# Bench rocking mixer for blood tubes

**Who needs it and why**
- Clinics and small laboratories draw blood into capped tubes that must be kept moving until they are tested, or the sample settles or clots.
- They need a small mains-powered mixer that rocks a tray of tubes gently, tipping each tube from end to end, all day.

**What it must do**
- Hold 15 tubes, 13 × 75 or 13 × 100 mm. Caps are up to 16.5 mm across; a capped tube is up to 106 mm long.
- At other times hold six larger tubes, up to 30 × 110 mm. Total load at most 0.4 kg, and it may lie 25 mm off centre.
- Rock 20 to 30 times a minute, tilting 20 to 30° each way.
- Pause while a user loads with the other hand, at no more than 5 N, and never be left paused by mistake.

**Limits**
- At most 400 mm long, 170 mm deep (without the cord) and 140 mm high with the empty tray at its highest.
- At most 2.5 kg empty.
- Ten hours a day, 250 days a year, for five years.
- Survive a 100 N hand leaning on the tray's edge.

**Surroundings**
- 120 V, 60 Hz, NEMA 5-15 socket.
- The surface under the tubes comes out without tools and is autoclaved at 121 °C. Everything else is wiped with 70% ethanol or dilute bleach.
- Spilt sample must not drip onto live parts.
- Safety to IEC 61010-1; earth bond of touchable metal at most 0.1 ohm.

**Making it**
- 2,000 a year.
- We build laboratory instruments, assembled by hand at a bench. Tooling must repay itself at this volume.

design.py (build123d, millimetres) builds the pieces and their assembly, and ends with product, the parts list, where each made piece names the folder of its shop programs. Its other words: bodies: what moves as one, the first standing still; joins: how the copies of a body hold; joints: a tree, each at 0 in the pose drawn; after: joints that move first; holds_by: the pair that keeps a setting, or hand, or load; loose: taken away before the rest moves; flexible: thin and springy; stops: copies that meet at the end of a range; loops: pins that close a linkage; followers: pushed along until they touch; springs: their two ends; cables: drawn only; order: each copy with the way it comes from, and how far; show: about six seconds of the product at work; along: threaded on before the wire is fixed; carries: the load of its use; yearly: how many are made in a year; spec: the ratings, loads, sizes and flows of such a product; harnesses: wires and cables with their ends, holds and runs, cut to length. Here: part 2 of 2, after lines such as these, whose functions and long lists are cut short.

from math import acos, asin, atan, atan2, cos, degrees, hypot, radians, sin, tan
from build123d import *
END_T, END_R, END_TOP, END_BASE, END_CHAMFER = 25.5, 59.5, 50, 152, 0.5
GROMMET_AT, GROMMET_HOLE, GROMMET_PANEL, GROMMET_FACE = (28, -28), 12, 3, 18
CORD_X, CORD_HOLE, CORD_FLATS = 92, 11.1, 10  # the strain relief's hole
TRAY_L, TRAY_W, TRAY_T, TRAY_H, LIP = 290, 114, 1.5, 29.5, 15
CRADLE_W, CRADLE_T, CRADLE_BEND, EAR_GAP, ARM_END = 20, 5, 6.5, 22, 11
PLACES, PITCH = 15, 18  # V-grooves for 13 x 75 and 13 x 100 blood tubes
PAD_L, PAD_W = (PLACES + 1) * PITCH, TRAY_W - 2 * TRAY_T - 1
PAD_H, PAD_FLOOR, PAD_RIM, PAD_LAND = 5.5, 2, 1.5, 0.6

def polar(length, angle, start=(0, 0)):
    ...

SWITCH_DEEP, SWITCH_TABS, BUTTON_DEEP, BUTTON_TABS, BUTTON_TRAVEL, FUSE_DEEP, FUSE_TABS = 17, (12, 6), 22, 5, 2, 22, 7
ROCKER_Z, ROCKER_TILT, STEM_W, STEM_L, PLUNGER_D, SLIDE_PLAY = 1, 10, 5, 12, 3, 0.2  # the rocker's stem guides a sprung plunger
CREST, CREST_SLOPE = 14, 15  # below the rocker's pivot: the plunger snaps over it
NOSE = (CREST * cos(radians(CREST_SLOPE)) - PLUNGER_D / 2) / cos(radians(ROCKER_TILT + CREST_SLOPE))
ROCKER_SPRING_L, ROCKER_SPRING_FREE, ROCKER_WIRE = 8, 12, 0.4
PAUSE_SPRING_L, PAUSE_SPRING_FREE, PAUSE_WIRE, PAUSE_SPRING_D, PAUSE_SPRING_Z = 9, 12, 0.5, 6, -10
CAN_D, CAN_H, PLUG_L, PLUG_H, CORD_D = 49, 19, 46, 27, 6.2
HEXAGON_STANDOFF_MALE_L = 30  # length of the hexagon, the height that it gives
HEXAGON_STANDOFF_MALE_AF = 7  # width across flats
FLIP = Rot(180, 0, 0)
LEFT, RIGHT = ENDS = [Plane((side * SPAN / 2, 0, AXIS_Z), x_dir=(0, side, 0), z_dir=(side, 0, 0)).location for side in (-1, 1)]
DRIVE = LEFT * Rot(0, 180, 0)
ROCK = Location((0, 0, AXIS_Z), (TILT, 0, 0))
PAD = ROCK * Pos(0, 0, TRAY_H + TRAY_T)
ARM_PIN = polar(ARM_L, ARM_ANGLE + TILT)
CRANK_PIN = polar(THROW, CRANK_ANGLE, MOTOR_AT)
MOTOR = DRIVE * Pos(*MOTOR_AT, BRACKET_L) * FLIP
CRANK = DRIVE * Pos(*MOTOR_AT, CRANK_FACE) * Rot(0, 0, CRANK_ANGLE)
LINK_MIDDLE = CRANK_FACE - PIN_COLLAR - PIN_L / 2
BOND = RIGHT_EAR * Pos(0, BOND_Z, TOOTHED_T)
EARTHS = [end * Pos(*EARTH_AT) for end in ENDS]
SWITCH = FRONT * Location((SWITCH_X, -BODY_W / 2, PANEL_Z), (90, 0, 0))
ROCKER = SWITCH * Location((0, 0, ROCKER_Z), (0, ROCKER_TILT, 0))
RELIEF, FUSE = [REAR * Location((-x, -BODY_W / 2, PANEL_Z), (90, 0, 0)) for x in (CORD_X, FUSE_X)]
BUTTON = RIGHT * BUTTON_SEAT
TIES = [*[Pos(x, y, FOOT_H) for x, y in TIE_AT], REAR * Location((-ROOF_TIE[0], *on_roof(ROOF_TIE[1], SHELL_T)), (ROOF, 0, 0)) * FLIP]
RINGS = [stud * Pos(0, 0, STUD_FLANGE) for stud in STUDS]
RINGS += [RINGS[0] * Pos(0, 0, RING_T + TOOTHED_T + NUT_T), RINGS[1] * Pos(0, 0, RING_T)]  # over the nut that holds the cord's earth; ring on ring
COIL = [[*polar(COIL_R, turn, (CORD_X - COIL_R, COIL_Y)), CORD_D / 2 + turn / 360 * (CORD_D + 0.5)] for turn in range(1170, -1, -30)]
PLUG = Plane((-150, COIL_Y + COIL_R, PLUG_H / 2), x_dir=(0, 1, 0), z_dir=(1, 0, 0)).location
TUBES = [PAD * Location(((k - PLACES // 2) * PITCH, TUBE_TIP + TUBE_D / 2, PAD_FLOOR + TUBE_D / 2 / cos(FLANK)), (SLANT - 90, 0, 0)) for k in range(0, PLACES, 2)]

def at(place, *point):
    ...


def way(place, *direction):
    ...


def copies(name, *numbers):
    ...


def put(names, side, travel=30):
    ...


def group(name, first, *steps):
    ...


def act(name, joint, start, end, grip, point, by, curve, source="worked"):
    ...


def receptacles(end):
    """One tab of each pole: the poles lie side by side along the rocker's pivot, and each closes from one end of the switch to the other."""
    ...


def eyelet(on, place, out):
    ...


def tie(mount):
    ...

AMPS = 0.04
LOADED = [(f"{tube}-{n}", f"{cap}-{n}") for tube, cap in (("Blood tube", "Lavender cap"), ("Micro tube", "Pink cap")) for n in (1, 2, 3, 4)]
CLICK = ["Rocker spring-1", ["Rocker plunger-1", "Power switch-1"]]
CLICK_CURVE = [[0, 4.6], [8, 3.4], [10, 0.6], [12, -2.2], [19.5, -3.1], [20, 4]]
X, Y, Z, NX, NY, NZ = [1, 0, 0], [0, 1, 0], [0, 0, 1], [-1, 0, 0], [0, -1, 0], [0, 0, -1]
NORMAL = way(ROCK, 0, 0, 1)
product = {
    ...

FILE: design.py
    "joints": [
        {"name": "crank", "type": "hinge", "on": "frame", "moves": "crank", "at": at(MOTOR, 0, 0, 0), "axis": X, "holds_by": ["Motor-1", "Motor shaft-1"]},  # gear friction and cogging, no brake
        {"name": "link", "type": "hinge", "on": "crank", "moves": "link", "at": at(DRIVE, *CRANK_PIN, LINK_MIDDLE), "axis": X},
        {"name": "rock", "type": "hinge", "on": "frame", "moves": "tray", "at": at(DRIVE, 0, 0, EAR_GAP), "axis": X},
        {"name": "power", "type": "hinge", "on": "frame", "moves": "rocker", "at": at(ROCKER, 0, 0, 0), "axis": way(SWITCH, 0, -1, 0), "range": [0, 2 * ROCKER_TILT], "holds_by": ["Power switch-1", "Rocker plunger-1"]},
        {"name": "plunger", "type": "slide", "on": "rocker", "moves": "plunger", "at": at(ROCKER, 0, 0, -STEM_L), "axis": way(ROCKER, 0, 0, 1), "range": [0, NOSE + PLUNGER_D / 2 - CREST]},
        {"name": "pause", "type": "slide", "on": "frame", "moves": "button", "at": at(BUTTON, 0, 0, 0), "axis": way(BUTTON, 0, 0, -1), "range": [0, BUTTON_TRAVEL]},
        {"name": "pad", "type": "slide", "on": "tray", "moves": "pad", "at": at(PAD, 0, 0, 0), "axis": NORMAL, "range": [0, 40], "loose": True},
        *[{"name": f"tube {n}", "type": "slide", "on": "pad", "moves": f"tube {n}", "at": at(place, 0, 0, 0), "axis": NORMAL, "range": [0, 30], "loose": True} for n, place in enumerate(TUBES, 1)],
    ],
    "stops": [
        *[{"joint": "power", "at": end, "between": ["Rocker-1", "Power switch-1"]} for end in (0, 2 * ROCKER_TILT)],
        *[{"joint": "pause", "at": end, "between": ["Pause button-1", "Pause switch-1"]} for end in (0, BUTTON_TRAVEL)],
    ],
    "followers": [{"joint": "plunger", "between": ["Rocker plunger-1", "Power switch-1"], "toward": -1}],
    "springs": [
        {"copy": "Rocker spring-1", "from": ["rocker", at(ROCKER, 0, 0, 0)], "to": ["plunger", at(ROCKER, 0, 0, -ROCKER_SPRING_L)]},
        {"copy": "Pause spring-1", "from": ["frame", at(BUTTON, 0, 0, PAUSE_SPRING_Z)], "to": ["button", at(BUTTON, 0, 0, PAUSE_SPRING_Z + PAUSE_SPRING_L)]},
    ],
    "loops": [{"between": ["link", "tray"], "at": at(DRIVE, *ARM_PIN, LINK_MIDDLE), "axis": X}],
    "order": [
        {"put": ["Drive housing-1"]},
        put("Pivot pin-1", X),
        put("Housing earth screw-1", X), put("Earth washer-5", NX), put("Earth nut-5", NX),  # each earth ring goes on before its washer, screw or nut
        group("cradle", "Cradle-1", put("Bush-1", NX), put("Bush-2", X), put("Arm pin-1", X)),
        {"put": ["@cradle"], "path": [[8, 0, 0], [0, 0, 60]]},
        group("crank", "Crank-1", put("Crank pin-1", NX), put("Link-1", NX), put("Clip-1", Z, 10)),
        group("drive", "Motor bracket-1", put(copies("Clinch nut", 5, 6), X, 10), put(copies("Clinch nut", 7, 8), NX, 10),
              put(["Motor-1", "Motor shaft-1"], X), put(copies("Lock washer", 3, 4), X), put(copies("Motor screw", 1, 2), X),
              {"put": ["@crank"], "path": [[-10, 0, 0], [0, 0, 50]]}, put("Set screw-1", way(CRANK, -1, 0, 0))),
        put("@drive", X, 60),  # the link's free eye slides onto the arm pin, in plain view from the rear
        put(copies("Lock washer", 1, 2), NX), put(copies("Bracket screw", 1, 2), NX),
        group("right", "Button housing-1", put("Pivot pin-2", NX), put("Grommet-1", NX), put(["Pause switch-1", "Pause button-1", "Pause spring-1"], way(BUTTON, 0, 0, 1)), put("Pause nut-1", way(BUTTON, 0, 0, -1), 20)),
        put("@right", X, 40),
        put("Housing earth screw-2", NX), put("Earth washer-6", X), put("Earth nut-6", X),
        group("rear", "Rear shell-1", put(copies("Earth stud", 1, 2), Z, 15), put("Clinch nut-3", NX, 10), put("Clinch nut-4", X, 10), put(copies("Tie mount", 1, 2, 3), Z, 10),
              put("Tie mount-4", way(TIES[3], 0, 0, 1), 10), put("Fuse holder-1", Y), put("Fuse nut-1", NY)),
        put("@rear", [0, *polar(1, -22)], 110),  # up under the rail
        put(["Body screw-2"], NX), put(["Body screw-3"], X), put(copies("Tab screw", 1, 4), NZ),
        put(["Plug-1", "Plug pins-1"], Y), put("Strain relief-1", Y),  # closed round the cord, and pressed in with it
        put(copies("Earth washer", 1, 2), Z, 15), put(copies("Earth nut", 1, 2), Z, 15), put("Earth washer-4", Z, 15), put("Earth nut-4", Z, 15),
        put(copies("Earth washer", 7, 8), NX, 10), put("Earth post-1", NX, 10),
        group("front", "Front shell-1", put("Earth stud-3", Z, 15), put("Clinch nut-1", X, 10), put("Clinch nut-2", NX, 10), put(["Power switch-1", "Rocker-1", "Rocker spring-1", "Rocker plunger-1"], NY), put("Earth washer-3", Z, 15), put("Earth nut-3", Z, 15)),
        put("@front", [0, *polar(-1, 24)], 100),  # up under the rail and the hood
        put(["Body screw-1"], NX), put(["Body screw-4"], X), put(copies("Tab screw", 2, 3), NZ),
        put([*copies("Foot", 1, 2, 3, 4), *copies("Foot washer", 1, 2, 3, 4)], NZ),
        put(copies("Foot screw", 1, 2, 3, 4), NZ),
        *[put(f"{name}-{n}", side) for n, side in ((1, NX), (2, X)) for name in ("End cover", "Toothed washer", "Cover screw")],
        put("Tray-1", NORMAL, 50),
        put(copies("Tray screw", 1, 2, 3), NORMAL),
        put("Pad-1", NORMAL),
        put([name for pair in LOADED for name in pair], NORMAL),
    ],
    "harnesses": [{
        "name": "Cord",
        "after": "Strain relief-1",
        "ends": {
            "plug": {"on": "Plug-1", "drawn": "Plug-1", "by": "mould", "at": at(PLUG, 0, 0, PLUG_L), "out": X},
            "jacket": {"by": "strip", "at": at(RELIEF, 0, 0, -15), "along": NY},
            "fuse": {"on": "Fuse holder-1", "by": "solder", "at": at(FUSE, 0, 0, -FUSE_DEEP), "out": NY, "row": NX, "pitch": FUSE_TABS},
            "supply": receptacles(1),
            "earth": eyelet("Earth stud-1", RINGS[0], NY),
        },
        "holds": {"relief": {"by": "Strain relief-1", "at": at(RELIEF, 0, 0, 0), "along": Y}, "fork": {"at": [CORD_X, 10, 26], "along": NY}},
        "runs": [
            ["plug", 1700, *COIL, "relief"],
            ["relief", 15, "jacket"],
            ["jacket", 26, "fork"],
            ["fork", 47, [72, 8, 30], "fuse"],
            ["fork", 84, [90, -12, 19], [97, -24, 13], [106, -10, 13], "earth"],  # the slackest core, so the last to pull off
            {"via": ["fork", 92, [95, -6, 30], [103, -6, 44], [100, 10, 46], [88, 12, 40], [86, -4, 32], "supply"], "dressed": True},
        ],
        "cables": [{"kind": "SVT 3x0.82 mains cable", "d": CORD_D, "from": "plug", "to": "jacket",
                    "cores": [["L", "1", "1", "black", AMPS], ["N", "2", "2", "white", AMPS], ["PE", "3", "3", "green-yellow", 0]]}],
        "wires": [
            ["L", "jacket.1", "fuse.1", "AWG18 black", AMPS],
            ["L fused", "fuse.2", "supply.1", "AWG20 black", AMPS],
            ["N", "jacket.2", "supply.2", "AWG18 white", AMPS],
            ["PE", "jacket.3", "earth.1", "AWG18 green-yellow", 0],
        ],
    }, {
        "name": "Motor circuit",
        "after": "Strain relief-1",
        "ends": {
            "switched": receptacles(-1),
            "pause": {"on": "Pause switch-1", "by": "solder", "at": at(BUTTON, 0, 0, -BUTTON_DEEP), "out": way(BUTTON, 0, 0, -1), "row": Y, "pitch": BUTTON_TABS},
            "motor": {"on": "Motor-1", "by": "lead", "at": at(MOTOR, 0, -CAN_D / 2 - 1, -CAN_H), "out": X, "row": Y, "pitch": 4},
        },
        "holds": {"fork": {"at": [44, 4, 40], "along": X}, "tie1": tie(1), "tie2": tie(2)},
        "runs": [
            ["fork", 65, [58, 10, 48], [72, 4, 42], "switched"],
            {"via": ["fork", 185, [70, 18, 50], [110, 28, 44], [134, 29, 30], at(RIGHT, *GROMMET_AT, 0), [162, 28, 42], [162, 22, 64], "pause"], "cover": "sleeve"},
            ["fork", 66, [30, 10, 32], [36, 30, 19], "tie1", 51, "tie2", 95, [-52, 22, 36], [-58, -4, 56], "motor"],
        ],
        "wires": [
            ["L switched", "switched.1", "pause.1", "AWG20 red", AMPS],
            ["L motor", "pause.2", "motor.1", "AWG22 red", AMPS],
            ["N switched", "switched.2", "motor.2", "AWG22 white", AMPS],
        ],
    }, {
        "name": "Earth bond",  # the motor is earthed from the housing, through its bare bracket and toothed washers
        "after": "Strain relief-1",
        "ends": {
            "rear": eyelet("Earth stud-2", RINGS[1], NX),
            "front": eyelet("Earth stud-3", RINGS[2], NX),
            "housing": {**eyelet("Housing earth screw-1", EARTHS[0] * FLIP, Z), "after": "Housing earth screw-1"},
        },
        "holds": {"tie": tie(3)},
        "runs": [
            ["rear", 95, [-46, 10, 18], [-56, -4, 20], [-46, -18, 18], "front"],
            ["rear", 70, [-50, 20, 14], [-68, 35, 16], "tie", 88, [-110, 37, 22], [-136, 37, 50], "housing"],
        ],
        "wires": [["PE", "rear.1", f"{end}.1", "AWG18 green-yellow", 0] for end in ("front", "housing")],
    }, {
        "name": "Housing bond",
        "after": "Strain relief-1",
        "ends": {"rear": eyelet("Earth stud-1", RINGS[3], X), "housing": {**eyelet("Housing earth screw-2", EARTHS[1] * FLIP, Y), "after": "Housing earth screw-2"}},
        "runs": [["rear", 64, [138, 14, 18], "housing"]],
        "wires": [["PE", "rear.1", "housing.1", "AWG18 green-yellow", 0]],
    }, {
        "name": "Tray bond",  # runs along the rocking axis between two ties, so that it twists a little and the crimps lie still
        "after": "Earth post-1",
        "ends": {"rear": eyelet("Earth stud-2", RINGS[4], NY), "tray": eyelet("Earth post-1", BOND, way(BOND, 0, -1, 0))},
        "holds": {"roof": tie(4), "post": {"tie": "Earth post-1", "at": at(BOND, 0, -HEXAGON_STANDOFF_MALE_AF / 2 - 1.2, HEXAGON_STANDOFF_MALE_L - 3), "along": X}},
        "runs": [["rear", 78, [-10, -4, 22], [-12, 4, 50], "roof", 82, "post", 39, at(BOND, 0, -18, 10), "tray"]],
        "wires": [["PE", "rear.1", "tray.1", "AWG20 green-yellow silicone flex", 0]],
    }],
    "show": [
        {"move": {"power": 20}, "seconds": 0.4},
        {"light": True, "seconds": 0.2},
        {"move": {"crank": 720}, "seconds": 4.8, "steady": True},
        {"move": {"pause": BUTTON_TRAVEL}, "seconds": 0.3},
        {"move": {"tube 4": 30}, "seconds": 0.8},
    ],
    "carries": [{"on": ["Pad-1"], "newtons": 4}],  # 0.4 kg of tubes
    "spec": {
        "size": [347, None, 119], "grams": 2200, "volts": 120, "watts": 4, "rpm": 25,
        "wetted": ["Pad-1"], "meets": ["water", "ethanol", "bleach", "autoclave"], "range_c": [4, 121],  # only the pad is autoclaved; the rest is wiped and runs at room temperature
        "loads": [{"on": "Tray-1", "newtons": 100, "way": way(ROCK, 0, 0, -1), "at": at(ROCK, 0, (TRAY_T - TRAY_W) / 2, TRAY_H + LIP)}],  # a hand leans on the lip
        "work": [{"drive": "crank", "by": "motor", "out": "rock", "travel": 49, "newtons": 100, "rated": 160}],  # N mm: the greatest load lies 25 off the axis
        "acts": [
            {"act": "lift", "mate": "bench", "grip": "Button housing-1", "at": at(RIGHT, 0, END_TOP - 10, END_T), "by": ["weight"], "curve": [[0, 0], [1, 22], [100, 22]], "source": "worked"},
            act("lay in the pad", "pad", 40, 0, "Pad-1", at(PAD, PITCH / 2, 0, PAD_H), [], [[40, -1.4], [0, -1.4]]),
            act("lay in a tube", "tube 4", 30, 0, "Blood tube-4", at(TUBES[3], 0, 0, 40), [], [[30, -0.06], [0, -0.06]]),
            act("switch on", "power", 0, 20, "Rocker-1", at(ROCKER, -9, 0, 3.4), CLICK, CLICK_CURVE),
            act("key press", "pause", 0, BUTTON_TRAVEL, "Pause button-1", at(BUTTON, 0, 0, 5.5), ["Pause spring-1"], [[0, 2.3], [1.95, 3.8], [2, 5]]),
            act("take out a tube", "tube 4", 0, 30, "Blood tube-4", at(TUBES[3], 0, 0, 40), [], [[0, 0.06], [30, 0.06]]),
            act("switch off", "power", 20, 0, "Rocker-1", at(ROCKER, 9, 0, 3.4), CLICK, [[2 * ROCKER_TILT - angle, force] for angle, force in CLICK_CURVE]),
            act("peel out the pad", "pad", 0, 40, "Pad-1", at(PAD, PAD_L / 2, PAD_W / 2 - PAD_RIM, PAD_FLOOR), ["suction"], [[0, 1.4], [1, 2.5], [4, 1.4], [40, 1.4]], "usual values"),
        ],
    },
}
